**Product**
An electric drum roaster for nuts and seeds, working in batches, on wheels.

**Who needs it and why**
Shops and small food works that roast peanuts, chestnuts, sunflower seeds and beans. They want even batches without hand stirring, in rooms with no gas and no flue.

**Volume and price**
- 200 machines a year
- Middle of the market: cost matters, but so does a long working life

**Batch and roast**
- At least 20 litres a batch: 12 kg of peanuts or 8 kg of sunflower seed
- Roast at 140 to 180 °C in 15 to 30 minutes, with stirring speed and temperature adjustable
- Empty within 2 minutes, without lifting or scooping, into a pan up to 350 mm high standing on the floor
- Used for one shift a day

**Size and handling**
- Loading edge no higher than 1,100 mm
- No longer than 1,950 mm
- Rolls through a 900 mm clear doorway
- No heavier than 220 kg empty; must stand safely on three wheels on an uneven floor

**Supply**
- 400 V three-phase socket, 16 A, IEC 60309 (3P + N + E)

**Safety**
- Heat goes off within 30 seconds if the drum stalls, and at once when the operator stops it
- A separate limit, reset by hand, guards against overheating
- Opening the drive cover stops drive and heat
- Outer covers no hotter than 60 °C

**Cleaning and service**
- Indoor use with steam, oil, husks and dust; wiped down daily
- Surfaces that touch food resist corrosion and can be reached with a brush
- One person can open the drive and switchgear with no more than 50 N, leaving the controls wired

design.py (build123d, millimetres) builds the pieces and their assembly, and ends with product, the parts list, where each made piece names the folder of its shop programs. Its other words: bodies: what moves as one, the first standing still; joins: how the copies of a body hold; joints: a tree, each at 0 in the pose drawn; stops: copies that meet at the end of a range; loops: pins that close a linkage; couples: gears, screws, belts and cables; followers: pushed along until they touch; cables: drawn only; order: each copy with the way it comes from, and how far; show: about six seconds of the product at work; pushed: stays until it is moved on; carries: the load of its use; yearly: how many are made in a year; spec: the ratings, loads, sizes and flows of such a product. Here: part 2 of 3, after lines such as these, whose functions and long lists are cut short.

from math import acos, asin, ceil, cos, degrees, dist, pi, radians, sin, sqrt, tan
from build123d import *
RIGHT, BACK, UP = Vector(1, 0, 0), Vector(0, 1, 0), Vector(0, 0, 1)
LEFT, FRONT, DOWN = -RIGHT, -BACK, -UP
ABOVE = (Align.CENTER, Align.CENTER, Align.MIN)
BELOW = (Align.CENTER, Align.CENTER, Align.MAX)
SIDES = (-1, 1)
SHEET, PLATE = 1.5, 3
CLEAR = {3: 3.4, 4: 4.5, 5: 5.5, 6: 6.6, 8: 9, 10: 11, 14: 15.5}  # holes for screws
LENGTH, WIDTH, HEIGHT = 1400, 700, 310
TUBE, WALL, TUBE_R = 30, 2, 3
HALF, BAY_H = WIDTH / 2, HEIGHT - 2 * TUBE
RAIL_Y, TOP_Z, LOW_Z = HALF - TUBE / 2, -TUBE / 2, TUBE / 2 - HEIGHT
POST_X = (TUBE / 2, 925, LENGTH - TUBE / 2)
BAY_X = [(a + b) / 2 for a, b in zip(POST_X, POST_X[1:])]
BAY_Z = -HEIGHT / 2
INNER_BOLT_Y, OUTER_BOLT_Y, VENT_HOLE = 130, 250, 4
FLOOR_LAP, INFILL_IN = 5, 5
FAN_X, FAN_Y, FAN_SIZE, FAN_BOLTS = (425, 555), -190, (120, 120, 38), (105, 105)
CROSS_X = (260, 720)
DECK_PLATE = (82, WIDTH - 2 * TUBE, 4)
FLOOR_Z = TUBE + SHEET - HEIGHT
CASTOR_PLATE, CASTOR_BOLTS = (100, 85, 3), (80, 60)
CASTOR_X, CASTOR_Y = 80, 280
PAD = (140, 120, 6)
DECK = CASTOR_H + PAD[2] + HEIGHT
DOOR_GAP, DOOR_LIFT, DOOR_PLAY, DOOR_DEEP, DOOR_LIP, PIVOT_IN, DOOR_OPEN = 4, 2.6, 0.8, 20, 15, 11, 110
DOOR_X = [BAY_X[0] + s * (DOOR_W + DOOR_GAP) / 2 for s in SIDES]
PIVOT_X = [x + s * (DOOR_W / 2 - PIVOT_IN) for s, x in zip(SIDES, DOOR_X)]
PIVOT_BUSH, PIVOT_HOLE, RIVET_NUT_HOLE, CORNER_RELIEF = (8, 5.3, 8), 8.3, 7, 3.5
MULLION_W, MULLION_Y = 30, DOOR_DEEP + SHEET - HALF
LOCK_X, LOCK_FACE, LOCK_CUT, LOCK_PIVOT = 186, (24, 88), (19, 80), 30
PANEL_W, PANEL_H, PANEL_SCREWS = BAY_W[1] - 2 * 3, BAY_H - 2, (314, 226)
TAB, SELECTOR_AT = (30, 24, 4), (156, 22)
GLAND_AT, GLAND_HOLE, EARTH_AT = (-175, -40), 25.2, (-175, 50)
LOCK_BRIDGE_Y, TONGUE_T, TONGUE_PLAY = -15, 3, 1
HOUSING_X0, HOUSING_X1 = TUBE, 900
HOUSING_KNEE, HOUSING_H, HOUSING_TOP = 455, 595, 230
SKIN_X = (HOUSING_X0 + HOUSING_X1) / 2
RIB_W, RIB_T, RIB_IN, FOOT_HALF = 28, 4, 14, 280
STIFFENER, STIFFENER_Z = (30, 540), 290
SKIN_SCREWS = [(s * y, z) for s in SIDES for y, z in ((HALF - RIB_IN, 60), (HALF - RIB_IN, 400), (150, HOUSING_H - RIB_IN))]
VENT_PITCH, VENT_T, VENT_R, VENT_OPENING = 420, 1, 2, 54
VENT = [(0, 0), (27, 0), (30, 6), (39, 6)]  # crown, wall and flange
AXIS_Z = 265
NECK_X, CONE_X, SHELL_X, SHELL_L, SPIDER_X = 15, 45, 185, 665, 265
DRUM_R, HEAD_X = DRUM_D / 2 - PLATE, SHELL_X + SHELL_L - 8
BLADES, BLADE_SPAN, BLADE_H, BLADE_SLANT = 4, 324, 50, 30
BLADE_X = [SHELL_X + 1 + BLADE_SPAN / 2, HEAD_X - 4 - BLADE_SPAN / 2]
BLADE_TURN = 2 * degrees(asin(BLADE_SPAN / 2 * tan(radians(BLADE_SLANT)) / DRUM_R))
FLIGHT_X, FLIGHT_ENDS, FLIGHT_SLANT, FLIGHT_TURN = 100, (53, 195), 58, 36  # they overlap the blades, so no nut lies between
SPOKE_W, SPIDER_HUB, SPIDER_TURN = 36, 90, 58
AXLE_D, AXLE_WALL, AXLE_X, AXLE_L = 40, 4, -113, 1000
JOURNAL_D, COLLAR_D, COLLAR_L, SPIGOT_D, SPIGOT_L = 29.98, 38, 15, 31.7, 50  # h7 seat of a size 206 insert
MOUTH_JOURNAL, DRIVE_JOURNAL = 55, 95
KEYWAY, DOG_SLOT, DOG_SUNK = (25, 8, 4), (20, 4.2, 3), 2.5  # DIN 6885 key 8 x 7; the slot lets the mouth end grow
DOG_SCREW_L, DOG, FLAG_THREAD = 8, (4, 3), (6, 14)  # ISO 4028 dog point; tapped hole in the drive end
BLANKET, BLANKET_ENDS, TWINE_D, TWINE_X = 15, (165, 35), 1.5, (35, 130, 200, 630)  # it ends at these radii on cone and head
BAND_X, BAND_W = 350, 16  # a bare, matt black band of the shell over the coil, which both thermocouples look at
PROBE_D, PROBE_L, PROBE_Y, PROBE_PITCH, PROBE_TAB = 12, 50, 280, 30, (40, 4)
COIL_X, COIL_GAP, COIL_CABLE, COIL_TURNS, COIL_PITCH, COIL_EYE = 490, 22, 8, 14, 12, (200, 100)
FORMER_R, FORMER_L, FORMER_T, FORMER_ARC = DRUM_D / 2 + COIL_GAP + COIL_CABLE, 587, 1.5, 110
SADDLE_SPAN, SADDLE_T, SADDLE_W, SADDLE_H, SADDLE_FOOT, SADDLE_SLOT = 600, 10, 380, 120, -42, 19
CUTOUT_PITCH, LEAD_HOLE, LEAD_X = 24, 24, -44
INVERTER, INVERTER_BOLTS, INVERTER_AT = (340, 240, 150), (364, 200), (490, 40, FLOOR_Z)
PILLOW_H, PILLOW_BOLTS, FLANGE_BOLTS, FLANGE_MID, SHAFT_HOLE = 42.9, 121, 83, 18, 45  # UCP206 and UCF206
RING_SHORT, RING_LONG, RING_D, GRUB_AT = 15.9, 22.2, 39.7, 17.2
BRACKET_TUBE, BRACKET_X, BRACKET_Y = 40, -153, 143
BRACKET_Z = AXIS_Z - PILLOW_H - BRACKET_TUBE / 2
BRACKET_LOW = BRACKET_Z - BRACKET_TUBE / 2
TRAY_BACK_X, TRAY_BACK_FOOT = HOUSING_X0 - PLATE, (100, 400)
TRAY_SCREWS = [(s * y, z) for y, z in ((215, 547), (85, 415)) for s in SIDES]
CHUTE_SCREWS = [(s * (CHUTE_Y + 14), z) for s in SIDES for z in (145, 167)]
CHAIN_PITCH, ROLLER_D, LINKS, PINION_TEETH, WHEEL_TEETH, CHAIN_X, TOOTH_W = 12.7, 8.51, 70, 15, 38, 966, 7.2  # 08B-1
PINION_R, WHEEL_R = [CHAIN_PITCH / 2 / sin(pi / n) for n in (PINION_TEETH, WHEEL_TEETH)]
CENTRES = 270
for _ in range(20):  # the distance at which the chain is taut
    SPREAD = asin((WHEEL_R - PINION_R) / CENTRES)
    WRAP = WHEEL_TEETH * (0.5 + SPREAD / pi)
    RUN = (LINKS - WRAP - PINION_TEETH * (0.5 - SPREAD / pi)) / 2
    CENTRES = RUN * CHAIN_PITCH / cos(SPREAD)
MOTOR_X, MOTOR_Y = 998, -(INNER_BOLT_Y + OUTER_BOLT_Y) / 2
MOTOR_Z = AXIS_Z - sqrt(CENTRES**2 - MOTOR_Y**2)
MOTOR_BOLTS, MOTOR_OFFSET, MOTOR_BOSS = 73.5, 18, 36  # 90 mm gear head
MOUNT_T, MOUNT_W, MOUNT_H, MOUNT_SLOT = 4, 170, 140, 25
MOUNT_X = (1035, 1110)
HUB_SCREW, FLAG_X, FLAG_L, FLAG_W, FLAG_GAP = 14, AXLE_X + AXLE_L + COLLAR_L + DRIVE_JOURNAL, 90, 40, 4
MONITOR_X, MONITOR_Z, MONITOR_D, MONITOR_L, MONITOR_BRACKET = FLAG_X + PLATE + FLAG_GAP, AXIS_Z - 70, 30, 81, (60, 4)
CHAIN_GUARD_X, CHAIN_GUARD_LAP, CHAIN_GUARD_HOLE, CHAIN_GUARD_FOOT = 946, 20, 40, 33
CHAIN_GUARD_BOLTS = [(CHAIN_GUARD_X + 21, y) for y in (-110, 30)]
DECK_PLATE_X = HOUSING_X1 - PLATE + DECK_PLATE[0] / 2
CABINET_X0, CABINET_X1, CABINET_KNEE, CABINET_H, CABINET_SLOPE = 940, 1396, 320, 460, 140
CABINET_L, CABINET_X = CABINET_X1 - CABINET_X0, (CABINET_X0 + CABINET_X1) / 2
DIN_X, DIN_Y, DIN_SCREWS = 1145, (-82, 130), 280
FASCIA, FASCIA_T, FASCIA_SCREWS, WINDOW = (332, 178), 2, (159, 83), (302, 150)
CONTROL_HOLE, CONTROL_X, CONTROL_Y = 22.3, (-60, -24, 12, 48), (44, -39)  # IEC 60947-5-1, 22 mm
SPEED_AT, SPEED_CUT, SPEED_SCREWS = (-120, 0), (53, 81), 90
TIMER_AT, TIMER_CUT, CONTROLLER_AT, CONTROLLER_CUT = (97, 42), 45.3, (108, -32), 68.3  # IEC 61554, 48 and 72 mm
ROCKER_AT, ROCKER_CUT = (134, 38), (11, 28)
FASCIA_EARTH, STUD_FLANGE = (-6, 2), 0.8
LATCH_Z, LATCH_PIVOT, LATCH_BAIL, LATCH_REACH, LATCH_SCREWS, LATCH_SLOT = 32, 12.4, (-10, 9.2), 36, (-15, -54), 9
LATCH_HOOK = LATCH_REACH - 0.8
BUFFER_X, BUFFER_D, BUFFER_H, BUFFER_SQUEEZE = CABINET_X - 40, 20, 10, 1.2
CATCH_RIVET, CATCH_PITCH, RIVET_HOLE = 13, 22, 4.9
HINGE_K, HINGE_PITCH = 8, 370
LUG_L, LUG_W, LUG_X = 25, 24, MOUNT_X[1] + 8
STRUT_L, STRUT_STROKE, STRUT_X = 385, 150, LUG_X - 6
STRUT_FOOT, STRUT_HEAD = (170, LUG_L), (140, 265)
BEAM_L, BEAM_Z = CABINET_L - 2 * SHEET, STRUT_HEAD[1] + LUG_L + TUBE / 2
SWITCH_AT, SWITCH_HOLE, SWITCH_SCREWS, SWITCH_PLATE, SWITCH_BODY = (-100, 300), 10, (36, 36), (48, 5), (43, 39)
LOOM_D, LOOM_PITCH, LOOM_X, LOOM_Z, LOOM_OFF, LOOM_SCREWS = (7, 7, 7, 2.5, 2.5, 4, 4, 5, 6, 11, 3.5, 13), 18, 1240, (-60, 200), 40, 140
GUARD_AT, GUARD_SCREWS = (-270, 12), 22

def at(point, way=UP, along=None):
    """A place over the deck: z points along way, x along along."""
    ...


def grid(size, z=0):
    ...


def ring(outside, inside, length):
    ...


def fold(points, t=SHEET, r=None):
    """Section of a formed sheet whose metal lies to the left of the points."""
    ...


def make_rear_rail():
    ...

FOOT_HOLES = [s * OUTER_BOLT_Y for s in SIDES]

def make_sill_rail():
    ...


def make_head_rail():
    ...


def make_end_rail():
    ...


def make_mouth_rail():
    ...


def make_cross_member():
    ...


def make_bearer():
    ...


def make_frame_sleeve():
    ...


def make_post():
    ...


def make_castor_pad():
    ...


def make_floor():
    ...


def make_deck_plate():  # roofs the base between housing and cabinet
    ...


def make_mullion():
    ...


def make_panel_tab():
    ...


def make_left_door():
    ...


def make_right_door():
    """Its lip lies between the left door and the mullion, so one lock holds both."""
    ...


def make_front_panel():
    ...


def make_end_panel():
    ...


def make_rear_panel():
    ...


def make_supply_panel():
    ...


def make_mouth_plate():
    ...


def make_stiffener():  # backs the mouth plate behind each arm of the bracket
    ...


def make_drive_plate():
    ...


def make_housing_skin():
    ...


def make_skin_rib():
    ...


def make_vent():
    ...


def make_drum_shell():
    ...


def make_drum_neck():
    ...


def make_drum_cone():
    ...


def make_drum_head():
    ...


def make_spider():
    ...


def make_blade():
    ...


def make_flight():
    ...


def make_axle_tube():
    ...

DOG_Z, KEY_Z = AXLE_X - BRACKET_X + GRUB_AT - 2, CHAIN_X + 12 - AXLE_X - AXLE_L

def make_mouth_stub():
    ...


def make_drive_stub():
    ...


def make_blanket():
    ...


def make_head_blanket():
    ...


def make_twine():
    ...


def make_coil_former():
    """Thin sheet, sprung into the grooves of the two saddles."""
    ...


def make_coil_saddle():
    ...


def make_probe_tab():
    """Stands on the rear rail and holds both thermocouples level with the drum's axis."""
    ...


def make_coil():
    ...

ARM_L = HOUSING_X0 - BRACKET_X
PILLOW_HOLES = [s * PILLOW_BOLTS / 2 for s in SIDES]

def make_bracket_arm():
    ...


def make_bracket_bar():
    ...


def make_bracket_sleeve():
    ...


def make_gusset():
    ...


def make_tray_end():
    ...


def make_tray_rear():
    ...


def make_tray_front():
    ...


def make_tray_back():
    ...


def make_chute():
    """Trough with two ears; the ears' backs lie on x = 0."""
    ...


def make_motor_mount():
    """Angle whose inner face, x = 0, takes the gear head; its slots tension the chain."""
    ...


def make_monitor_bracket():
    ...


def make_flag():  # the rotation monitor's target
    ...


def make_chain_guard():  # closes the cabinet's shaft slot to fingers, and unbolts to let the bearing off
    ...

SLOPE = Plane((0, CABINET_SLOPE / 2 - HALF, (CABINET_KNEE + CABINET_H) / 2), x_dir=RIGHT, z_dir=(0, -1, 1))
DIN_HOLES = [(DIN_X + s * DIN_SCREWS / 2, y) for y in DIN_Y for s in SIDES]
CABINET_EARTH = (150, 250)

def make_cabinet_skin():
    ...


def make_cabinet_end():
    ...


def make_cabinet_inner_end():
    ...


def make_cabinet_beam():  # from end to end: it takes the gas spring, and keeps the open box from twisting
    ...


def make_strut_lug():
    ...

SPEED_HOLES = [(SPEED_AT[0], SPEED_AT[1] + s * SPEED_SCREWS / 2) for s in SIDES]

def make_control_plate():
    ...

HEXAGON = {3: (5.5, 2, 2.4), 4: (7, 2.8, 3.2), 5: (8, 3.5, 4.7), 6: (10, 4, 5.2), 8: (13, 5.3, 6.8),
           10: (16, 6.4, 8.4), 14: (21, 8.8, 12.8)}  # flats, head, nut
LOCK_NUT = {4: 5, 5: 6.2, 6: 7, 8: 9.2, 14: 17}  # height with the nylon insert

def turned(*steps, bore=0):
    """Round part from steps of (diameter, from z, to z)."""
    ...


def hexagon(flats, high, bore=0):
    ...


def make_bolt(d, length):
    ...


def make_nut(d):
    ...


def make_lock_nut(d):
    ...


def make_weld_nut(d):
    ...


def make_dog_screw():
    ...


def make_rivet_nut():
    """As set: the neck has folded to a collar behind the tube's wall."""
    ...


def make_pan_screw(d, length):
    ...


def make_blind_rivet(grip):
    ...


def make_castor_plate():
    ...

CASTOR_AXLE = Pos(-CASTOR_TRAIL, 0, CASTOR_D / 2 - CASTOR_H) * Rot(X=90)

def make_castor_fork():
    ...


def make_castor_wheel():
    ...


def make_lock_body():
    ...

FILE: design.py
def make_lock_bridge():
    """Straddles the lock's body; its screw draws it against the door."""
    with BuildPart() as bridge:
        with BuildSketch(Plane.XZ):
            add(fold([(-12, -SHEET), (-12, -17), (12, -17), (12, -SHEET)][::-1]))
        extrude(amount=20, both=True)
        Hole(CLEAR[4] / 2)
    return bridge.part


SPINDLE_L = HALF + MULLION_Y + PLATE + TONGUE_PLAY

def make_lock_handle():
    with BuildPart() as handle:
        with BuildSketch(Plane.XY.offset(3.1)):
            with Locations((0, -16)):
                RectangleRounded(17, 52, 3)
        extrude(amount=4)
        add(turned((8, -SPINDLE_L, 4), (14, -SPINDLE_L, -16.1)))
        with Locations((0, 0, -SPINDLE_L - TONGUE_T + 0.2)):  # drive square, tapped M4
            Box(6, 6, TONGUE_T, align=ABOVE)
            Cylinder(4 / 2, 12, align=ABOVE, mode=Mode.SUBTRACT)
    return handle.part


def make_lock_tongue():
    with BuildPart() as tongue:
        with BuildSketch():
            with Locations((15, 0)):
                SlotCenterToCenter(30, 16)
            Rectangle(6.1, 6.1, mode=Mode.SUBTRACT)
        extrude(amount=-TONGUE_T)
    return tongue.part


def make_hinge_leaf(side):
    """Leaf of an 80 x 50 butt hinge, pin along x; the pin's knurl bites in the lower leaf."""
    with BuildPart() as leaf:
        with Locations((0, side * 14.7)):
            Box(80, 20.6, 2, align=ABOVE)
        for x in (-32, 0, 32) if side < 0 else (-16, 16):
            with Locations((x, side * 2.5)):
                Box(15.8, 5, 2, align=ABOVE)
            with Locations((x, 0, HINGE_K / 2)):
                Cylinder(HINGE_K / 2, 15.8, rotation=(0, 90, 0))
        with Locations((0, 0, HINGE_K / 2)):
            Cylinder(2 if side < 0 else 2.05, 80, rotation=(0, 90, 0), mode=Mode.SUBTRACT)
    return leaf.part


def make_latch_base():
    with BuildPart() as base:
        with BuildSketch(Plane.XZ):
            with Locations((0, LATCH_PIVOT)):
                Circle(7)
            Rectangle(14, LATCH_PIVOT, align=(Align.CENTER, Align.MIN))
        extrude(amount=10.8, both=True)
        Box(20, 17.6, 30, align=ABOVE, mode=Mode.SUBTRACT)
        with Locations((-27.5, 0)):
            Box(69, 21.6, 2, align=ABOVE)
        with Locations(*[(x, 0) for x in LATCH_SCREWS]):
            Hole(CLEAR[5] / 2)
        with Locations((0, 0, LATCH_PIVOT)):
            Cylinder(2.5, 27, rotation=(90, 0, 0))
    return base.part


def make_latch_lever():
    with BuildPart() as lever:
        with BuildSketch(Plane.XZ) as cheek:
            Polygon((8, 5), (8, 22), (-70, 22), (-70, 19), (-12, 5), align=None)
            fillet(cheek.vertices().group_by(Axis.X)[-1], 7)
            with Locations((0, LATCH_PIVOT)):
                Circle(2.55, mode=Mode.SUBTRACT)
            with Locations(LATCH_BAIL):
                Circle(2.05, mode=Mode.SUBTRACT)
        extrude(amount=13, both=True)
        Box(160, 22, 20, align=ABOVE, mode=Mode.SUBTRACT)
        with Locations((10, 0)):
            Box(24, 22, 30, align=ABOVE, mode=Mode.SUBTRACT)
    return lever.part


def make_latch_bail():
    x, z = LATCH_BAIL
    with BuildPart() as bail:
        with BuildLine():
            FilletPolyline((x, 11.1, z), (x, 16, z), (LATCH_REACH + 2, 16, z), (LATCH_REACH + 2, -16, z),
                           (x, -16, z), (x, -11.1, z), radius=[2.5, 5, 5, 2.5])
        with BuildSketch(Plane((x, 11.1, z), z_dir=BACK)):
            Circle(2)
        sweep()
    return bail.part


def make_latch_catch():
    with BuildPart() as catch:
        with BuildSketch():
            with Locations((10, 0)):
                RectangleRounded(20, 36, 3)
            with Locations(*[(CATCH_RIVET, s * CATCH_PITCH / 2) for s in SIDES]):
                Circle(RIVET_HOLE / 2, mode=Mode.SUBTRACT)
        extrude(amount=2)
        with BuildSketch(Plane.XZ):
            Polygon((-2, 0), (0, 0), (0, 11), (4, 13), (3, 15), (-2, 12.5), align=None)
        extrude(amount=9.5, both=True)
    return catch.part


def strut_end(*steps):
    with BuildPart() as end:
        add(turned(*steps))
        Cylinder(8, 10, rotation=(0, 90, 0))
        Cylinder(8.1 / 2, 20, rotation=(0, 90, 0), mode=Mode.SUBTRACT)
    return end.part


def make_strut_rod():
    return strut_end((8, 6, 180), (14.8, 180, 190))


def make_strut_tube():
    with BuildPart() as strut:
        add(strut_end((8, 6, 20), (18, 20, 212)))
        add(turned((15, STRUT_L - STRUT_STROKE - 190, STRUT_L - 180), (8.1, 200, 212)), mode=Mode.SUBTRACT)
    return strut.part


# ---------------------------------------------------------------- bought: bearings and drive

def make_pillow_block():
    """About its shaft, z; the foot lies toward -y."""
    with BuildPart() as block:
        with BuildSketch(Plane.XZ.offset(PILLOW_H)):
            RectangleRounded(165, 48, 14)
            with GridLocations(PILLOW_BOLTS, 0, 2, 1):
                SlotOverall(21, 17, mode=Mode.SUBTRACT)
        extrude(amount=-17)
        with BuildSketch():
            Circle(41.1)
            Polygon((-41.1, 0), (-45, -30), (45, -30), (41.1, 0), align=None)
            Circle(RING_D / 2 + 0.05, mode=Mode.SUBTRACT)
        extrude(amount=14, both=True)
    return block.part


def make_flange_bearing():
    with BuildPart() as unit:
        with BuildSketch():
            RectangleRounded(108, 108, 12.5)
            with GridLocations(FLANGE_BOLTS, FLANGE_BOLTS, 2, 2):
                Circle(6, mode=Mode.SUBTRACT)
        extrude(amount=14)
        Cylinder(40, 31, align=ABOVE)
        fillet(unit.edges().sort_by(Axis.Z)[-1], 4)
        Hole(RING_D / 2 + 0.05)
        Cylinder(30, 8, align=ABOVE, mode=Mode.SUBTRACT)
    return unit.part


def make_bearing_ring():
    with BuildPart() as inner:
        add(turned((RING_D, -RING_SHORT, RING_LONG), bore=30))
        with Locations(Pos(0, 0, GRUB_AT) * Rot(Y=90)):
            Cylinder(3, RING_D, align=ABOVE, mode=Mode.SUBTRACT)
    return inner.part


def make_sprocket(teeth, bore, hub, key_w, key_top):
    """A tooth gap and the keyway point along +x, the set screw along +y."""
    r = CHAIN_PITCH / 2 / sin(pi / teeth)
    with BuildPart() as sprocket:
        with BuildSketch():
            Circle(r + 2.6)
            with PolarLocations(r, teeth):
                Circle(4.35, mode=Mode.SUBTRACT)
                Polygon((-1.6, -4), (4, -6.4), (4, 6.4), (-1.6, 4), align=None, mode=Mode.SUBTRACT)
        extrude(amount=TOOTH_W / 2, both=True)
        Cylinder(hub / 2, 28 - TOOTH_W / 2, align=ABOVE)
        Hole(bore / 2)
        Box(key_top, key_w, 60, align=(Align.MIN, Align.CENTER, Align.CENTER), mode=Mode.SUBTRACT)
        with Locations(Pos(0, 0, HUB_SCREW) * Rot(X=-90)):
            Cylinder(3, hub, align=ABOVE, mode=Mode.SUBTRACT)
    return sprocket.part


def make_key():
    with BuildPart() as key:
        with BuildSketch(Plane.YZ):
            SlotOverall(KEYWAY[0], KEYWAY[1], rotation=90)
        extrude(amount=7)
    return key.part


def chain_pin(n):
    """Pins count clockwise from where the chain leaves the pinion; the wheel's axis is at x = CENTRES."""
    top = Vector(-sin(SPREAD), cos(SPREAD))
    if n < RUN:
        return top * PINION_R + top.rotate(Axis.Z, -90) * n * CHAIN_PITCH
    if n < RUN + WRAP:
        return RIGHT * CENTRES + top.rotate(Axis.Z, (RUN - n) * 360 / WHEEL_TEETH) * WHEEL_R
    if n < 2 * RUN + WRAP:
        twin = chain_pin(2 * RUN + WRAP - n)
        return Vector(twin.X, -twin.Y)
    return top.rotate(Axis.Z, (LINKS - n) * 360 / PINION_TEETH) * PINION_R


def make_chain():
    def loop(out):
        a, b = [Vector(-sin(SPREAD), cos(SPREAD)) * (r + out) for r in (PINION_R, WHEEL_R)]
        with BuildSketch() as band:
            Circle(PINION_R + out)
            with Locations((CENTRES, 0)):
                Circle(WHEEL_R + out)
            Polygon((a.X, -a.Y), (CENTRES + b.X, -b.Y), (CENTRES + b.X, b.Y), (a.X, a.Y), align=None)
        return band.sketch

    with BuildPart() as chain:
        with BuildSketch(Plane.XY.offset(3.9), Plane.XY.offset(-7.3)):  # link plates
            add(loop(5.9))
            add(loop(-5.9), mode=Mode.SUBTRACT)
        extrude(amount=3.4)
        with Locations(*[chain_pin(n) for n in range(LINKS)]):
            Cylinder(ROLLER_D / 2, 8)
    return chain.part


def make_gear_motor():
    """Output on +z from the mounting face."""
    with BuildPart() as motor:
        with Locations((0, MOTOR_OFFSET)):
            Box(90, 90, 85, align=BELOW)
            fillet(motor.edges().filter_by(Axis.Z), 6)
            Cylinder(44, 235, align=BELOW)
            with GridLocations(MOTOR_BOLTS, MOTOR_BOLTS, 2, 2):
                Hole(3, 16)
        with Locations((0, MOTOR_OFFSET + 55, -130)):  # terminal box
            Box(56, 30, 60)
        Cylinder(MOTOR_BOSS / 2, 3, align=ABOVE)
        Hole(15.1 / 2, 20)
    return motor.part


def make_motor_shaft():
    with BuildPart() as shaft:
        add(turned((14.98, -19.9, 38)))
        with Locations((7, 0, 23)):  # its key
            Box(5, 5, 25)
    return shaft.part


# ---------------------------------------------------------------- bought: electrical

def make_inverter():
    w, d, h = INVERTER
    with BuildPart() as case:
        Box(w + 48, d, 2, align=ABOVE)
        with GridLocations(*INVERTER_BOLTS, 2, 2):
            Hole(CLEAR[6] / 2)
        Box(w, d, h, align=ABOVE)
        with Locations((0, -d / 2, h / 2)):  # fan
            Cylinder(58, 16, rotation=(90, 0, 0))
        with Locations((0, d / 2, h - 30)):  # covered terminals
            Box(220, 40, 30)
    return case.part

def make_fan():
    with BuildPart() as fan:
        with BuildSketch():
            RectangleRounded(*FAN_SIZE[:2], 6)
            Circle(115 / 2, mode=Mode.SUBTRACT)
            with GridLocations(*FAN_BOLTS, 2, 2):
                Circle(4.3 / 2, mode=Mode.SUBTRACT)
        extrude(amount=FAN_SIZE[2])
        with Locations((0, 0, FAN_SIZE[2])):
            Cylinder(32, FAN_SIZE[2] - 3, align=BELOW)
            with GridLocations(0, 10, 1, 10):  # finger guard
                Box(FAN_SIZE[0], 2, 2, align=BELOW)
    return fan.part


def make_cutout():
    with BuildPart() as switch:
        with BuildSketch():
            SlotOverall(32, 10)
            with GridLocations(CUTOUT_PITCH, 0, 2, 1):
                Circle(1.7, mode=Mode.SUBTRACT)
        extrude(amount=1)
        add(turned((16.2, 0, 4.5), (15, 4.5, 13)))
        with Locations((0, -5, 13), (0, 5, 13)):
            Box(6.3, 0.8, 9, align=ABOVE)
    return switch.part


def make_din_rail():
    """IEC 60715 top-hat rail 35 x 7.5."""
    with BuildPart() as rail:
        with BuildSketch(Plane.YZ):
            Polygon((0, 0), (13.5, 0), (13.5, 6.5), (17.5, 6.5), (17.5, 7.5), (12.5, 7.5), (12.5, 1), (0, 1), align=None)
            mirror(about=Plane.YZ)
        extrude(amount=DIN_SCREWS / 2 + 15, both=True)
        with GridLocations(DIN_SCREWS, 0, 2, 1):
            Hole(CLEAR[4] / 2)
    return rail.part


def make_rail_device(width, high):
    """Switchgear that clips on the rail; its terminals lie on the two shoulders."""
    with BuildPart() as device:
        with Locations((0, 0, 4)):
            Box(width, 80, high - 19, align=ABOVE)
            Box(width, 45, high - 4, align=ABOVE)
        with Locations((0, 0, 7)):
            Box(width, 35, 1, mode=Mode.SUBTRACT)
        Box(width, 31, 7, align=ABOVE, mode=Mode.SUBTRACT)
    return device.part


LOOM_WAYS = [(n - (len(LOOM_D) - 1) / 2) * LOOM_PITCH for n in range(len(LOOM_D))]


def make_cable_bar():
    with BuildPart() as bar:
        Box(len(LOOM_D) * LOOM_PITCH + 10, 16, LOOM_OFF + 12, align=ABOVE)
        for x, d in zip(LOOM_WAYS, LOOM_D):
            with Locations((x, 0, LOOM_OFF)):
                Cylinder(d / 2, 16, rotation=(90, 0, 0), mode=Mode.SUBTRACT)
        with GridLocations(LOOM_SCREWS, 0, 2, 1):  # tapped M5
            Cylinder(5 / 2, 14, align=ABOVE, mode=Mode.SUBTRACT)
    return bar.part


def make_guard_switch():
    """Senses the frame's rail while the cabinet is down over the chain."""
    with BuildPart() as switch:
        Box(36, 18, 18, align=ABOVE)
        with GridLocations(GUARD_SCREWS, 0, 2, 1):  # tapped M4
            Cylinder(4 / 2, 12, align=ABOVE, mode=Mode.SUBTRACT)
    return switch.part


def make_main_switch():
    """Its contacts, behind the cabinet's end."""
    side, deep = SWITCH_BODY
    with BuildPart() as body:
        with BuildSketch():
            RectangleRounded(side, side, 4)
        extrude(amount=-deep)
        Hole(6.1 / 2, 6)
        with GridLocations(*SWITCH_SCREWS, 2, 2):  # tapped M4
            Hole(4 / 2, 12)
    return body.part


def make_switch_plate():
    side, t = SWITCH_PLATE
    with BuildPart() as plate:
        with BuildSketch():
            RectangleRounded(side, side, 3)
            Circle(6.1 / 2, mode=Mode.SUBTRACT)
            with GridLocations(*SWITCH_SCREWS, 2, 2):
                Circle(CLEAR[4] / 2, mode=Mode.SUBTRACT)
        extrude(amount=t)
    return plate.part


def make_switch_knob():
    seat = SWITCH_PLATE[1] + 0.1
    with BuildPart() as knob:
        add(turned((6, -7, seat), (29, seat, seat + 3)))
        with BuildSketch(Plane.XY.offset(seat)):
            SlotOverall(34, 8, rotation=90)
        extrude(amount=20)
    return knob.part


def make_earth_lug():
    with BuildPart() as lug:
        Cylinder(6, 0.8, align=ABOVE)
        Box(12, 3.4, 0.8, align=(Align.MIN, Align.CENTER, Align.MIN))
        Hole(6.4 / 2)
        with Locations(Pos(0, 0, 2) * Rot(Y=90)):
            add(turned((4.9, 11, 21.5)))
    return lug.part


BARREL_L = 45


def make_button_barrel():
    with BuildPart() as barrel:
        add(turned((29.5, 0, 11), (22, -BARREL_L, 0)))
        chamfer(barrel.edges().sort_by(Axis.Z)[-1], 2)
        with Locations((0, 0, 11)):
            Hole(22.7 / 2, 10)
    return barrel.part


def make_button_cap():
    with BuildPart() as cap:
        add(turned((22.5, 5, 11)))
        fillet(cap.edges().sort_by(Axis.Z)[-1], 0.8)
    return cap.part


def make_lamp():
    with BuildPart() as lamp:
        add(turned((29, 0, 3), (27, 3, 12), (22, -BARREL_L, 0)))
        fillet(lamp.edges().sort_by(Axis.Z)[-1], 3.5)
    return lamp.part


def make_buzzer():
    with BuildPart() as buzzer:
        add(make_lamp())
        with Locations((0, 0, 12)), GridLocations(5, 0, 3, 1):
            Box(1.5, 12, 3, mode=Mode.SUBTRACT)
    return buzzer.part


def make_selector_knob():
    with BuildPart() as knob:
        add(turned((6, -10, 4), (30, 3.2, 26)))
        with PolarLocations(15.3, 18):
            Cylinder(1, 26, align=ABOVE, mode=Mode.SUBTRACT)
    return knob.part


def make_selector_dial():
    with BuildPart() as dial:
        add(turned((64, 0, 2), (44, 2, 3), (22, -BARREL_L, 0)))
        Hole(6.1 / 2, 10.1)
    return dial.part


def make_speed_controller():
    with BuildPart() as case:
        with BuildSketch():
            RectangleRounded(60, 100, 4)
            with GridLocations(0, SPEED_SCREWS, 1, 2):
                Circle(CLEAR[4] / 2, mode=Mode.SUBTRACT)
        extrude(amount=4)
        Box(52, 80, 90, align=BELOW)
        with Locations((0, 14)):
            Hole(6.1 / 2, 6.1)
    return case.part


def make_speed_knob():
    with BuildPart() as knob:
        add(turned((6, -6, 5), (24, 4.1, 6), (19, 6, 18)))
        with Locations((0, 6, 18)):  # pointer
            Box(1.2, 8, 1, mode=Mode.SUBTRACT)
    return knob.part


def make_rocker(width, length):
    with BuildPart() as rocker:
        with BuildSketch(Plane.YZ):
            Polygon((-length / 2, 0), (length / 2, 0), (length / 2, 1), (0, 1.5), (-length / 2, 4), align=None)
        extrude(amount=width / 2, both=True)
    return rocker.part


def make_timer_switch():
    with BuildPart() as housing:
        Box(15, 31, 2, align=ABOVE)
        Box(ROCKER_CUT[0] - 0.2, ROCKER_CUT[1] - 0.2, 22, align=BELOW)
        with Locations((0, 0, -FASCIA_T)):  # snap arms
            Box(5, ROCKER_CUT[1] + 1, 3, align=BELOW)
    return housing.part


METER_FRONT, METER_DEPTH = 10, 84


def make_meter(size, cut, window, keys):
    """Panel instrument: a window (width, height, y) and a row of keys (width, height, y)."""
    with BuildPart() as case:
        Box(size, size, METER_FRONT, align=ABOVE)
        chamfer(case.edges().group_by(Axis.Z)[-1], 1.5)
        Box(cut - 0.7, cut - 0.7, METER_DEPTH, align=BELOW)
        with Locations((0, window[2], METER_FRONT)):
            Box(*window[:2], 2, mode=Mode.SUBTRACT)
        with Locations((0, keys[2], METER_FRONT)), GridLocations(keys[0] + 2, 0, 4, 1):
            Box(*keys[:2], 3)
    return case.part


def make_display(*rows):
    with BuildPart() as glass:
        for x, y, width, height in rows:
            with Locations((x, y, METER_FRONT - 1)):
                Box(width, height, 0.6, align=ABOVE)
    return glass.part


def make_meter_clamp(cut):
    with BuildPart() as clamp:
        with BuildSketch(Plane.XY.offset(-FASCIA_T)):
            Rectangle(cut + 3, cut + 3)
            Rectangle(cut - 0.7, cut - 0.7, mode=Mode.SUBTRACT)
        extrude(amount=-12)
    return clamp.part


# ---------------------------------------------------------------- places

FLIP = Rot(X=180)
AXIS = at((0, 0, AXIS_Z), RIGHT)  # z runs along the drum, y points up
CASTORS = [at((LENGTH / 2 + i * (LENGTH / 2 - CASTOR_X), j * CASTOR_Y, -HEIGHT - PAD[2]), UP, RIGHT * -i) for j in SIDES for i in SIDES]
DOORS = [at((x, -HALF, BAY_Z - DOOR_PLAY / 2), FRONT) for x in DOOR_X]
PIVOTS = [at((x, PIVOT_IN - HALF, BAY_Z + s * BAY_H / 2), UP * -s) for s in SIDES for x in PIVOT_X]
LOCK = DOORS[0] * Pos(LOCK_X, 0)
PANEL = at((BAY_X[1], -HALF, BAY_Z), FRONT)
PANEL_FIXINGS = [PANEL * p * Rot(Z=90 - 90 * s) for p, s in zip(grid(PANEL_SCREWS), SIDES * 2)]
SELECTOR = PANEL * Pos(*SELECTOR_AT)
SUPPLY = at((BAY_X[1], HALF - INFILL_IN, BAY_Z), BACK, LEFT)
GLAND = SUPPLY * Pos(*GLAND_AT)
EARTHS = [SUPPLY * Pos(*EARTH_AT), at((CABINET_X + CABINET_EARTH[0], HALF, CABINET_EARTH[1]), BACK, LEFT)]
DRIVE_PLATE_X = HOUSING_X1 - PLATE
SADDLES = [at((COIL_X + s * SADDLE_SPAN / 2, 0, 0), RIGHT * -s, BACK * -s) for s in SIDES]
SADDLE_BOLTS = [p * Pos(s * INNER_BOLT_Y, TOP_Z, SADDLE_T) for p in SADDLES for s in SIDES]
FOOT_BOLTS = [at((x - TUBE / 2, y, PLATE)) for x in (HOUSING_X0, DRIVE_PLATE_X) for y in FOOT_HOLES]
MOUNT_BOLTS = [at((x, -y, MOUNT_T)) for x in MOUNT_X for y in (INNER_BOLT_Y, OUTER_BOLT_Y)]
SLEEVES = [p * Pos(0, 0, -t - TUBE) for ps, t in ((FOOT_BOLTS, PLATE), (MOUNT_BOLTS, MOUNT_T), (SADDLE_BOLTS, SADDLE_T)) for p in ps]
COIL = at((COIL_X, 0, AXIS_Z))
CUTOUT = COIL * Pos(0, 0, -FORMER_R - FORMER_T) * FLIP
INVERTER_PLACE, FANS = at(INVERTER_AT), [at((x, FAN_Y, FLOOR_Z)) for x in FAN_X]
PILLOW = AXIS * Pos(0, 0, BRACKET_X)
PILLOW_FIXINGS = [at((BRACKET_X, y, AXIS_Z - PILLOW_H + 17)) for y in PILLOW_HOLES]
BRACKET_SLEEVES = [at((BRACKET_X, y, BRACKET_LOW)) for y in PILLOW_HOLES]
FLANGE = AXIS * Pos(0, 0, HOUSING_X1)
PROBE_SEAT = at((BAND_X, HALF - TUBE, AXIS_Z), FRONT)
PROBES = [PROBE_SEAT * Pos(0, s * PROBE_PITCH / 2) for s in SIDES]  # the first controls, the second limits
PROBE_NOSE = HALF - TUBE - PROBE_Y
CHAIN = at((CHAIN_X, MOTOR_Y, MOTOR_Z), RIGHT, Vector(0, -MOTOR_Y, AXIS_Z - MOTOR_Z))
PINION = CHAIN * Rot(Z=90 + degrees(SPREAD))
WHEEL = CHAIN * Pos(CENTRES, 0) * Rot(Z=90 + degrees(SPREAD) + (RUN - ceil(RUN)) * 360 / WHEEL_TEETH)
MOTOR = at((MOTOR_X, MOTOR_Y, MOTOR_Z), LEFT, FRONT)
DRIVE_STUB = WHEEL * Pos(0, 0, AXLE_X + AXLE_L - CHAIN_X)
FLAG = DRIVE_STUB * Pos(0, 0, COLLAR_L + DRIVE_JOURNAL)
RINGS = [PILLOW * FLIP, WHEEL * Pos(0, 0, HOUSING_X1 + FLANGE_MID - CHAIN_X)]
MONITOR, MONITOR_SEAT = [at((x, 0, MONITOR_Z), RIGHT) for x in (MONITOR_X, MOUNT_X[0])]
CONTROLS = at((CABINET_X, 0, 0)) * SLOPE.offset(FASCIA_T).location
WELD_STUD = CONTROLS * Pos(*FASCIA_EARTH, -FASCIA_T) * FLIP
EARTH_NUTS = [*[p * FLIP * Pos(0, 0, SHEET) for p in EARTHS], WELD_STUD * Pos(0, 0, STUD_FLANGE)]
EARTH_LUGS = [p * Pos(0, 0, HEXAGON[6][2]) for p in EARTH_NUTS]
FASCIA_FIXINGS = [CONTROLS * Pos(i * FASCIA_SCREWS[0], j * FASCIA_SCREWS[1]) for i in (-1, 0, 1) for j in SIDES]
DIN_FIXINGS = [at((x, y, CABINET_H)) for x, y in DIN_HOLES]
BUZZER, HEAT_OFF, HEAT_ON, HEAT_LAMP, FORWARD, STOP, REVERSE, POWER_LAMP = [CONTROLS * Pos(x, y) for y in CONTROL_Y for x in CONTROL_X]
BUTTONS = {"heat on": HEAT_ON, "forward": FORWARD, "reverse": REVERSE, "heat off": HEAT_OFF, "stop": STOP}
SPEED, TIMER, CONTROLLER, ROCKER = [CONTROLS * Pos(*p) for p in (SPEED_AT, TIMER_AT, CONTROLLER_AT, ROCKER_AT)]
DINS = [at((DIN_X, y, CABINET_H - SHEET), DOWN) for y in DIN_Y]
BREAKER, FUSE, TERMINALS = [DINS[1] * Pos(x, 0) for x in (85, 25, -59)]
FORWARD_RELAY, REVERSE_RELAY, HEAT_RELAY, LIMITER = [DINS[0] * Pos(x, 0) for x in (-70, -15, 45, 105)]
SWITCH = at((CABINET_X1, *SWITCH_AT), RIGHT)
BUFFER = at((BUFFER_X, SHEET + TAB[1] / 2 - HALF, BUFFER_H - BUFFER_SQUEEZE), DOWN)
LATCH = at((CABINET_X, -HALF, LATCH_Z), FRONT, DOWN)
HINGES = [at((CABINET_X + s * HINGE_PITCH / 2, HALF, 0), BACK, LEFT) for s in SIDES]
STRUT_WAY = Vector(0, *STRUT_HEAD) - Vector(0, *STRUT_FOOT)
STRUT_PINS = [at((LUG_X, *p), LEFT) for p in (STRUT_FOOT, STRUT_HEAD)]
CABLE_BARS = [at((LOOM_X, y - SHEET, z), FRONT) for y, z in zip((HALF - INFILL_IN, HALF), LOOM_Z)]
GUARD = at((CABINET_X1 - SHEET, *GUARD_AT), LEFT, FRONT)
PLUG = at((BAY_X[1] - GLAND_AT[0] - 120, HALF + 250, 30 - DECK), LEFT)


def vanes(x, slant, turn):
    """Running forward, the drum's floor moves to the rear and the vanes push the batch away from the mouth."""
    return [at((x, 0, AXIS_Z)) * Rot(X=turn + n * 360 / BLADES) * Rot(Z=-slant) * Rot(X=-90) for n in range(BLADES)]


if __name__ == "__main__":
    rear_rail, end_rail, cross_member, post = make_rear_rail(), make_end_rail(), make_cross_member(), make_post()
    bearer, frame_sleeve, bracket_sleeve, cable_bar = make_bearer(), make_frame_sleeve(), make_bracket_sleeve(), make_cable_bar()
    pad, tab, end_panel, saddle, rib = make_castor_pad(), make_panel_tab(), make_end_panel(), make_coil_saddle(), make_skin_rib()
    blade, flight, vent, arm, gusset, lug = make_blade(), make_flight(), make_vent(), make_bracket_arm(), make_gusset(), make_strut_lug()
    castor_plate, castor_fork, castor_wheel = make_castor_plate(), make_castor_fork(), make_castor_wheel()
    bearing_ring, din_rail, contactor = make_bearing_ring(), make_din_rail(), make_rail_device(45, 80)
    barrel, cap, lamp = make_button_barrel(), make_button_cap(), make_lamp()
    nut, weld_nut, fan, stiffener = {d: make_lock_nut(d) for d in LOCK_NUT}, make_weld_nut(6), make_fan(), make_stiffener()
    m4_screw, m5_screw, m6_bolt, castor_bolt = make_pan_screw(4, 10), make_pan_screw(5, 12), make_bolt(6, 12), make_bolt(8, 20)
    assembly = Compound(children=[
        at((LENGTH / 2, -RAIL_Y, LOW_Z)) * make_sill_rail(),  # Sill rail-1
        at((LENGTH / 2, -RAIL_Y, TOP_Z)) * make_head_rail(),  # Head rail-1
        *[at((LENGTH / 2, RAIL_Y, z), UP, LEFT) * rear_rail for z in (LOW_Z, TOP_Z)],  # Rear rail
        at((POST_X[0], 0, LOW_Z), UP, FRONT) * end_rail,  # End rail-1
        *[at((POST_X[2], 0, z), UP, BACK) * end_rail for z in (LOW_Z, TOP_Z)],  # End rail
        at((POST_X[0], 0, TOP_Z), UP, FRONT) * make_mouth_rail(),  # Mouth rail-1
        *[at((x, s * RAIL_Y, BAY_Z), BACK * s, UP) * post for s in SIDES for x in POST_X],  # Post
        *[at((x, 0, LOW_Z), UP, BACK) * cross_member for x in CROSS_X],  # Cross member
        at((DECK_PLATE_X, 0, -DECK_PLATE[2])) * make_deck_plate(),  # Deck plate-1
        at((CHAIN_GUARD_X, 0, 0)) * make_chain_guard(),  # Chain guard-1
        *[p * Pos(0, TOP_Z, -TUBE / 2) * bearer for p in SADDLES],  # Bearer
        *[at((x, 0, TOP_Z), UP, BACK) * bearer for x in (DRIVE_PLATE_X - TUBE / 2, *MOUNT_X)],  # Bearer
        *[p * frame_sleeve for p in SLEEVES],  # Frame sleeve
        *[p * pad for p in CASTORS],  # Castor pad
        at((LENGTH / 2, 0, FLOOR_Z - SHEET)) * make_floor(),  # Floor-1
        at((BAY_X[0], MULLION_Y, BAY_Z), FRONT) * make_mullion(),  # Mullion-1
        *[p * Pos(0, 0, -SHEET) * tab for p in PANEL_FIXINGS],  # Panel tab
        *[at((LENGTH / 2 + s * (LENGTH / 2 - INFILL_IN), 0, BAY_Z), RIGHT * s) * end_panel for s in SIDES],  # End panel
        at((BAY_X[0], HALF - INFILL_IN, BAY_Z), BACK, LEFT) * make_rear_panel(),  # Rear panel-1
        SUPPLY * make_supply_panel(),  # Supply panel-1
        *[p * castor_plate for p in CASTORS],  # Castor plate
        *[p * castor_fork for p in CASTORS],  # Castor fork
        *[p * CASTOR_AXLE * castor_wheel for p in CASTORS],  # Castor wheel
        *[p * q * FLIP * castor_bolt for p in CASTORS for q in grid(CASTOR_BOLTS, -CASTOR_PLATE[2])],  # Castor bolt
        DOORS[0] * make_left_door(),  # Left door-1

        DOORS[1] * make_right_door(),  # Right door-1
        *[p * make_rivet_nut() for p in PIVOTS],  # Rivet nut
        *[p * Pos(0, 0, 1 + play) * ring(16, 8.4, 1.6) for p, play in zip(PIVOTS, (0, 0, DOOR_PLAY, DOOR_PLAY))],  # Pivot washer
        *[p * Pos(0, 0, 1) * ring(*PIVOT_BUSH) for p in PIVOTS],  # Pivot bush
        *[p * Pos(0, 0, 1 + PIVOT_BUSH[2]) * make_bolt(5, 20) for p in PIVOTS],  # Pivot screw
        LOCK * make_lock_body(),  # Door lock-1
        LOCK * Pos(0, LOCK_PIVOT) * make_lock_handle(),  # Door lock handle-1
        LOCK * Pos(0, -23) * turned((14, 3, 6)),  # Door lock button-1
        LOCK * Pos(0, LOCK_BRIDGE_Y) * make_lock_bridge(),  # Lock bridge-1
        LOCK * Pos(0, LOCK_PIVOT, -SPINDLE_L) * make_lock_tongue(),  # Lock tongue-1
        PANEL * make_front_panel(),  # Front panel-1
        SELECTOR * make_selector_dial(),  # Power selector-1
        SELECTOR * make_selector_knob(),  # Power knob-1
        SELECTOR * turned((30, 26, 38)),  # Power knob cap-1
        INVERTER_PLACE * make_inverter(),  # Inverter-1
        *[p * fan for p in FANS],  # Cooling fan
        *[p * q * make_pan_screw(4, 45) for p in FANS for q in grid(FAN_BOLTS, FAN_SIZE[2])],  # Fan screw
        *[p * saddle for p in SADDLES],  # Coil saddle
        COIL * make_coil_former(),  # Coil former-1
        COIL * make_coil(),  # Coil-1
        CUTOUT * make_cutout(),  # Thermal cut-out-1
        *[CUTOUT * Pos(s * CUTOUT_PITCH / 2, 0, 1) * make_pan_screw(3, 6) for s in SIDES],  # Cut-out screw
        *[CUTOUT * Pos(s * CUTOUT_PITCH / 2, 0, -FORMER_T) * FLIP * make_nut(3) for s in SIDES],  # Cut-out nut
        AXIS * Pos(0, 0, SHELL_X) * make_drum_shell(),  # Drum shell-1
        AXIS * Pos(0, 0, CONE_X) * make_drum_cone(),  # Drum cone-1
        AXIS * Pos(0, 0, CONE_X) * FLIP * make_drum_neck(),  # Drum neck-1
        AXIS * Pos(0, 0, HEAD_X) * make_drum_head(),  # Drum head-1
        AXIS * Pos(0, 0, SPIDER_X) * Rot(Z=SPIDER_TURN) * make_spider(),  # Spider-1
        *[p * blade for row, x in enumerate(BLADE_X) for p in vanes(x, BLADE_SLANT, -row * BLADE_TURN)],  # Blade
        *[p * flight for p in vanes(FLIGHT_X, FLIGHT_SLANT, FLIGHT_TURN)],  # Flight
        AXIS * Pos(0, 0, AXLE_X) * make_axle_tube(),  # Axle tube-1
        AXIS * Pos(0, 0, AXLE_X) * FLIP * make_mouth_stub(),  # Mouth stub-1
        DRIVE_STUB * make_drive_stub(),  # Drive stub-1
        AXIS * make_blanket(),  # Insulation-1
        AXIS * make_head_blanket(),  # Head insulation-1
        *[AXIS * Pos(0, 0, SHELL_X + x) * make_twine() for x in TWINE_X],  # Glass twine
        at((HOUSING_X0, 0, 0)) * make_mouth_plate(),  # Mouth plate-1
        *[at((HOUSING_X0 + PLATE + STIFFENER[0] / 2, s * BRACKET_Y, STIFFENER_Z), FRONT) * stiffener for s in SIDES],  # Stiffener
        *[at((HOUSING_X0 + PLATE, y, z), RIGHT) * weld_nut for y, z in TRAY_SCREWS + CHUTE_SCREWS],  # Weld nut
        at((DRIVE_PLATE_X, 0, 0)) * make_drive_plate(),  # Drive plate-1
        at((SKIN_X, 0, 0)) * make_housing_skin(),  # Housing skin-1
        *[at((x, 0, 0), RIGHT) * rib for x in (HOUSING_X0 + PLATE, DRIVE_PLATE_X - RIB_T)],  # Skin rib
        *[at((SKIN_X + s * VENT_PITCH / 2, 0, HOUSING_H + VENT[-1][1]), DOWN) * vent for s in SIDES],  # Vent
        *[at((BRACKET_X + ARM_L / 2, s * BRACKET_Y, BRACKET_Z), UP * -s) * arm for s in SIDES],  # Bracket arm
        at((BRACKET_X, 0, BRACKET_Z), UP, FRONT) * make_bracket_bar(),  # Bracket bar-1
        *[p * bracket_sleeve for p in BRACKET_SLEEVES],  # Bracket sleeve
        *[at((HOUSING_X0, s * BRACKET_Y, BRACKET_LOW), FRONT) * gusset for s in SIDES],  # Gusset
        at((0, 0, 0)) * make_tray_end(),  # Tray end-1
        at((0, 0, 0)) * make_tray_front(),  # Tray front-1
        at((0, 0, 0)) * make_tray_rear(),  # Tray rear-1
        at((TRAY_BACK_X, 0, 0), RIGHT) * make_tray_back(),  # Tray back-1
        PROBE_SEAT * make_probe_tab(),  # Probe tab-1
        *[p * turned((PROBE_D, PROBE_NOSE - PROBE_L, PROBE_NOSE)) for p in PROBES],  # Thermocouple
        *[p * side * hexagon(18, 6, PROBE_D) for side in (Pos(0, 0, PROBE_TAB[1]), FLIP) for p in PROBES],  # Probe nut
        at((HOUSING_X0, 0, 0)) * make_chute(),  # Chute-1
        PILLOW * make_pillow_block(),  # Pillow block-1
        RINGS[0] * bearing_ring,  # Pillow block ring-1
        FLANGE * make_flange_bearing(),  # Flange bearing-1
        RINGS[1] * bearing_ring,  # Flange bearing ring-1
        RINGS[0] * Pos(JOURNAL_D / 2 + DOG_SCREW_L - DOG_SUNK, 0, GRUB_AT) * Rot(Y=90) * make_dog_screw(),  # Dog screw-1
        RINGS[1] * Pos(JOURNAL_D / 2 + 6, 0, GRUB_AT) * Rot(Y=90) * turned((6, -6, 0)),  # Grub screw-1
        at((MOTOR_X, MOTOR_Y, 0)) * make_motor_mount(),  # Motor mount-1
        MOTOR * make_gear_motor(),  # Gear motor-1
        PINION * Pos(0, 0, MOTOR_X - CHAIN_X) * FLIP * make_motor_shaft(),  # Gear motor shaft-1
        PINION * make_sprocket(PINION_TEETH, 15, 45, 5, 9.8),  # Motor sprocket-1
        WHEEL * make_sprocket(WHEEL_TEETH, 30, 70, KEYWAY[1], 18.3),  # Drum sprocket-1
        DRIVE_STUB * Pos(JOURNAL_D / 2 - KEYWAY[2], 0, KEY_Z) * make_key(),  # Key-1
        *[p * Pos(0, d / 2 + 12, HUB_SCREW) * Rot(X=-90) * turned((6, -12, 0)) for p, d in ((PINION, 14.98), (WHEEL, JOURNAL_D))],  # Set screw
        FLAG * make_flag(),  # Flag-1
        FLAG * Pos(0, 0, PLATE) * m6_bolt,  # Flag bolt-1
        CHAIN * make_chain(),  # Chain-1
        MONITOR_SEAT * make_monitor_bracket(),  # Monitor bracket-1
        MONITOR * turned((MONITOR_D, 0, MONITOR_L)),  # Rotation monitor-1
        *[MONITOR_SEAT * turn * Pos(0, 0, MONITOR_BRACKET[1] / 2) * hexagon(36, 5, MONITOR_D) for turn in (Rot(), FLIP)],  # Monitor nut
        at((CABINET_X, 0, 0)) * make_cabinet_skin(),  # Cabinet skin-1
        at((CABINET_X0, 0, 0), RIGHT) * make_cabinet_inner_end(),  # Cabinet inner end-1
        at((CABINET_X1 - SHEET, 0, 0), RIGHT) * make_cabinet_end(),  # Cabinet end-1
        at((CABINET_X, STRUT_HEAD[0], BEAM_Z)) * make_cabinet_beam(),  # Cabinet beam-1
        *[at((LUG_X, *p), RIGHT, way) * lug for p, way in ((STRUT_FOOT, BACK), (STRUT_HEAD, FRONT))],  # Strut lug
        at((STRUT_X, *STRUT_FOOT), STRUT_WAY) * make_strut_rod(),  # Gas spring rod-1
        at((STRUT_X, *STRUT_HEAD), -STRUT_WAY) * make_strut_tube(),  # Gas spring tube-1
        *[p * turned((6, -11, 0), (8, 0, 12), (13, 12, 17.5)) for p in STRUT_PINS],  # Strut screw
        *[p * make_hinge_leaf(-1) for p in HINGES],  # Hinge lower leaf
        *[p * make_hinge_leaf(1) for p in HINGES],  # Hinge upper leaf
        *[p * Pos(0, 0, HINGE_K / 2) * Rot(Y=-90 * s) * turned((4, -39.9, 39.9), (6.5, 39.9, 42)) for p, s in zip(HINGES, SIDES)],  # Hinge pin
        LATCH * make_latch_base(),  # Latch base-1
        LATCH * make_latch_lever(),  # Latch lever-1
        LATCH * make_latch_bail(),  # Latch bail-1
        LATCH * Pos(LATCH_HOOK, 0) * make_latch_catch(),  # Latch catch-1
        BUFFER * tab,  # Panel tab-5
        BUFFER * turned((BUFFER_D, 0, BUFFER_H), (4, -10, 0)),  # Latch buffer-1
        SWITCH * Pos(0, 0, -SHEET) * make_main_switch(),  # Main switch-1
        SWITCH * make_switch_plate(),  # Main switch plate-1
        SWITCH * make_switch_knob(),  # Main switch knob-1
        *[SWITCH * p * make_pan_screw(4, 16) for p in grid(SWITCH_SCREWS, SWITCH_PLATE[1])],  # Switch screw
        CONTROLS * make_control_plate(),  # Control plate-1
        *[p * barrel for p in (HEAT_ON, FORWARD, REVERSE)],  # Start button
        *[p * cap for p in (HEAT_ON, FORWARD, REVERSE)],  # Start button cap
        *[p * barrel for p in (HEAT_OFF, STOP)],  # Stop button
        *[p * cap for p in (HEAT_OFF, STOP)],  # Stop button cap
        HEAT_LAMP * lamp,  # Heat lamp-1
        POWER_LAMP * lamp,  # Power lamp-1
        BUZZER * make_buzzer(),  # Buzzer-1
        *[CONTROLS * Pos(x, y, -FASCIA_T) * FLIP * ring(29, 22, 5) for y in CONTROL_Y for x in CONTROL_X],  # Ring nut
        SELECTOR * Pos(0, 0, -SHEET) * FLIP * ring(29, 22, 5),  # Ring nut
        SPEED * make_speed_controller(),  # Speed controller-1
        SPEED * Pos(0, 14) * make_speed_knob(),  # Speed knob-1
        TIMER * make_meter(48, TIMER_CUT, (40, 13, 12), (6.5, 13, -9)),  # Timer-1
        TIMER * make_display((0, 12, 39, 12)),  # Timer display-1
        TIMER * make_meter_clamp(TIMER_CUT),  # Timer clamp-1
        CONTROLLER * make_meter(72, CONTROLLER_CUT, (62, 44, 9), (12, 7, -22)),  # Temperature controller-1
        CONTROLLER * make_display((0, 18, 50, 15), (12, 2, 26, 8)),  # Temperature display-1
        CONTROLLER * make_meter_clamp(CONTROLLER_CUT),  # Temperature controller clamp-1
        ROCKER * make_timer_switch(),  # Timer switch-1
        ROCKER * Pos(0, 0, 2) * make_rocker(8, 22),  # Timer switch rocker-1
        *[p * din_rail for p in DINS],  # DIN rail
        BREAKER * make_rail_device(72, 75),  # Circuit breaker-1
        FUSE * make_rail_device(18, 75),  # Control fuse-1
        TERMINALS * make_rail_device(146, 55),  # Terminal block-1
        *[p * contactor for p in (FORWARD_RELAY, REVERSE_RELAY, HEAT_RELAY)],  # Contactor
        LIMITER * make_rail_device(36, 75),  # Temperature limiter-1
        GLAND * turned((25, -10, 0), (33, 0, 8), (30, 8, 30), bore=13),  # Cable gland-1
        GLAND * Pos(0, 0, -SHEET) * FLIP * ring(34, 25, 6),  # Gland nut-1
        *[p * cable_bar for p in CABLE_BARS],  # Cable clamp
        GUARD * make_guard_switch(),  # Guard switch-1
        PLUG * turned((30, 0, 30), (60, 30, 100), (56, 100, 137)),  # Plug-1
        *[p * make_pan_screw(4, 6) for p in PANEL_FIXINGS],  # Panel screw
        *[at((x, y, z), way) * make_bolt(4, 8) for x, way in ((HOUSING_X0, LEFT), (HOUSING_X1, RIGHT)) for y, z in SKIN_SCREWS],  # Skin screw
        *[CONTROLS * Pos(*p, 4) * make_pan_screw(4, 12) for p in SPEED_HOLES],  # Speed screw
        *[p * m4_screw for p in FASCIA_FIXINGS + DIN_FIXINGS],  # M4 screw

        *[GUARD * Pos(s * GUARD_SCREWS / 2, 0, -SHEET) * FLIP * m4_screw for s in SIDES],  # M4 screw
        *[LOCK * Pos(0, y, -z) * FLIP * m4_screw for y, z in ((LOCK_BRIDGE_Y, 17 + SHEET), (LOCK_PIVOT, SPINDLE_L + TONGUE_T))],  # M4 screw
        *[p * Pos(0, 0, -FASCIA_T - SHEET) * FLIP * nut[4] for p in FASCIA_FIXINGS],  # M4 nut
        *[p * Pos(0, 0, -SHEET - 1) * FLIP * nut[4] for p in DIN_FIXINGS],  # M4 nut
        *[CONTROLS * Pos(*p, -FASCIA_T) * FLIP * nut[4] for p in SPEED_HOLES],  # M4 nut
        *[p * q * FLIP * nut[4] for p in FANS for q in grid(FAN_BOLTS, -SHEET)],  # M4 nut
        *[LATCH * Pos(LATCH_HOOK + CATCH_RIVET, s * CATCH_PITCH / 2, 2) * make_blind_rivet(2 + WALL) for s in SIDES],  # Blind rivet
        *[p * Pos(s * LOOM_SCREWS / 2, 0, -SHEET) * FLIP * m5_screw for p in CABLE_BARS for s in SIDES],  # M5 screw
        *[LATCH * Pos(x, 0, 2) * m5_screw for x in LATCH_SCREWS],  # M5 screw
        *[LATCH * Pos(x, 0, -SHEET) * FLIP * nut[5] for x in LATCH_SCREWS],  # M5 nut
        *[INVERTER_PLACE * p * m6_bolt for p in grid(INVERTER_BOLTS, 2)],  # M6 bolt
        *[at((HOUSING_X0 - t, y, z), LEFT) * m6_bolt for t, holes in ((PLATE, TRAY_SCREWS), (SHEET, CHUTE_SCREWS)) for y, z in holes],  # M6 bolt
        *[at((x, y, PLATE)) * m6_bolt for x, y in CHAIN_GUARD_BOLTS],  # M6 bolt
        *[MOTOR * Pos(0, MOTOR_OFFSET) * p * make_bolt(6, 16) for p in grid([MOTOR_BOLTS] * 2, MOUNT_T)],  # Motor bolt
        *[p * make_bolt(6, 20) for p in EARTHS],  # Earth stud
        WELD_STUD * turned((7.5, 0, STUD_FLANGE), (6, 0, 16)),  # Weld stud-1
        *[p * make_nut(6) for p in EARTH_NUTS],  # Earth nut
        *[p * make_earth_lug() for p in EARTH_LUGS],  # Earth lug
        *[INVERTER_PLACE * p * FLIP * nut[6] for p in grid(INVERTER_BOLTS, -SHEET)],  # M6 nut
        *[p * Pos(0, 0, 0.8) * nut[6] for p in EARTH_LUGS],  # M6 nut
        *[p * Pos(0, 0, -PLATE) * FLIP * nut[6] for p in STRUT_PINS],  # M6 nut
        *[p * ring(16, 8.4, 1.6) for p in FOOT_BOLTS + MOUNT_BOLTS + SADDLE_BOLTS],  # M8 washer
        *[p * Pos(0, 0, 1.6) * make_bolt(8, 50) for p in FOOT_BOLTS + MOUNT_BOLTS],  # M8 bolt
        *[p * Pos(0, 0, 1.6) * make_bolt(8, 55) for p in SADDLE_BOLTS],  # Saddle bolt
        *[p * FLIP * nut[8] for p in SLEEVES],  # M8 nut
        *[FLANGE * p * make_bolt(10, 30) for p in grid([FLANGE_BOLTS] * 2, 14)],  # M10 bolt
        *[FLANGE * p * FLIP * make_weld_nut(10) for p in grid([FLANGE_BOLTS] * 2, -PLATE)],  # M10 nut
        *[p * ring(28, 15, 2.5) for p in PILLOW_FIXINGS],  # M14 washer
        *[p * Pos(0, 0, 2.5) * make_bolt(14, 80) for p in PILLOW_FIXINGS],  # M14 bolt
        *[p * FLIP * nut[14] for p in BRACKET_SLEEVES],  # M14 nut
    ])


# ---------------------------------------------------------------- product

def copies(name, *numbers):
    """copies("Post", 6) names all six; copies("Post", 2, 4) the second to the fourth."""
    first, last = numbers if len(numbers) > 1 else (1, *numbers)
    return [f"{name}-{n}" for n in range(first, last + 1)]


def ones(*names):
    return [f"{name}-1" for name in names]


def spot(place, *point):
    return list((place * Pos(*point or (0, 0, 0))).position)


def way_of(place, local=UP):
    return list((place * Pos(local)).position - place.position)


def made(name, material="stainless steel 304", finish="stainless steel"):
    return {"folder": name.lower().replace(" ", "_"), "material": material, "finish": finish}
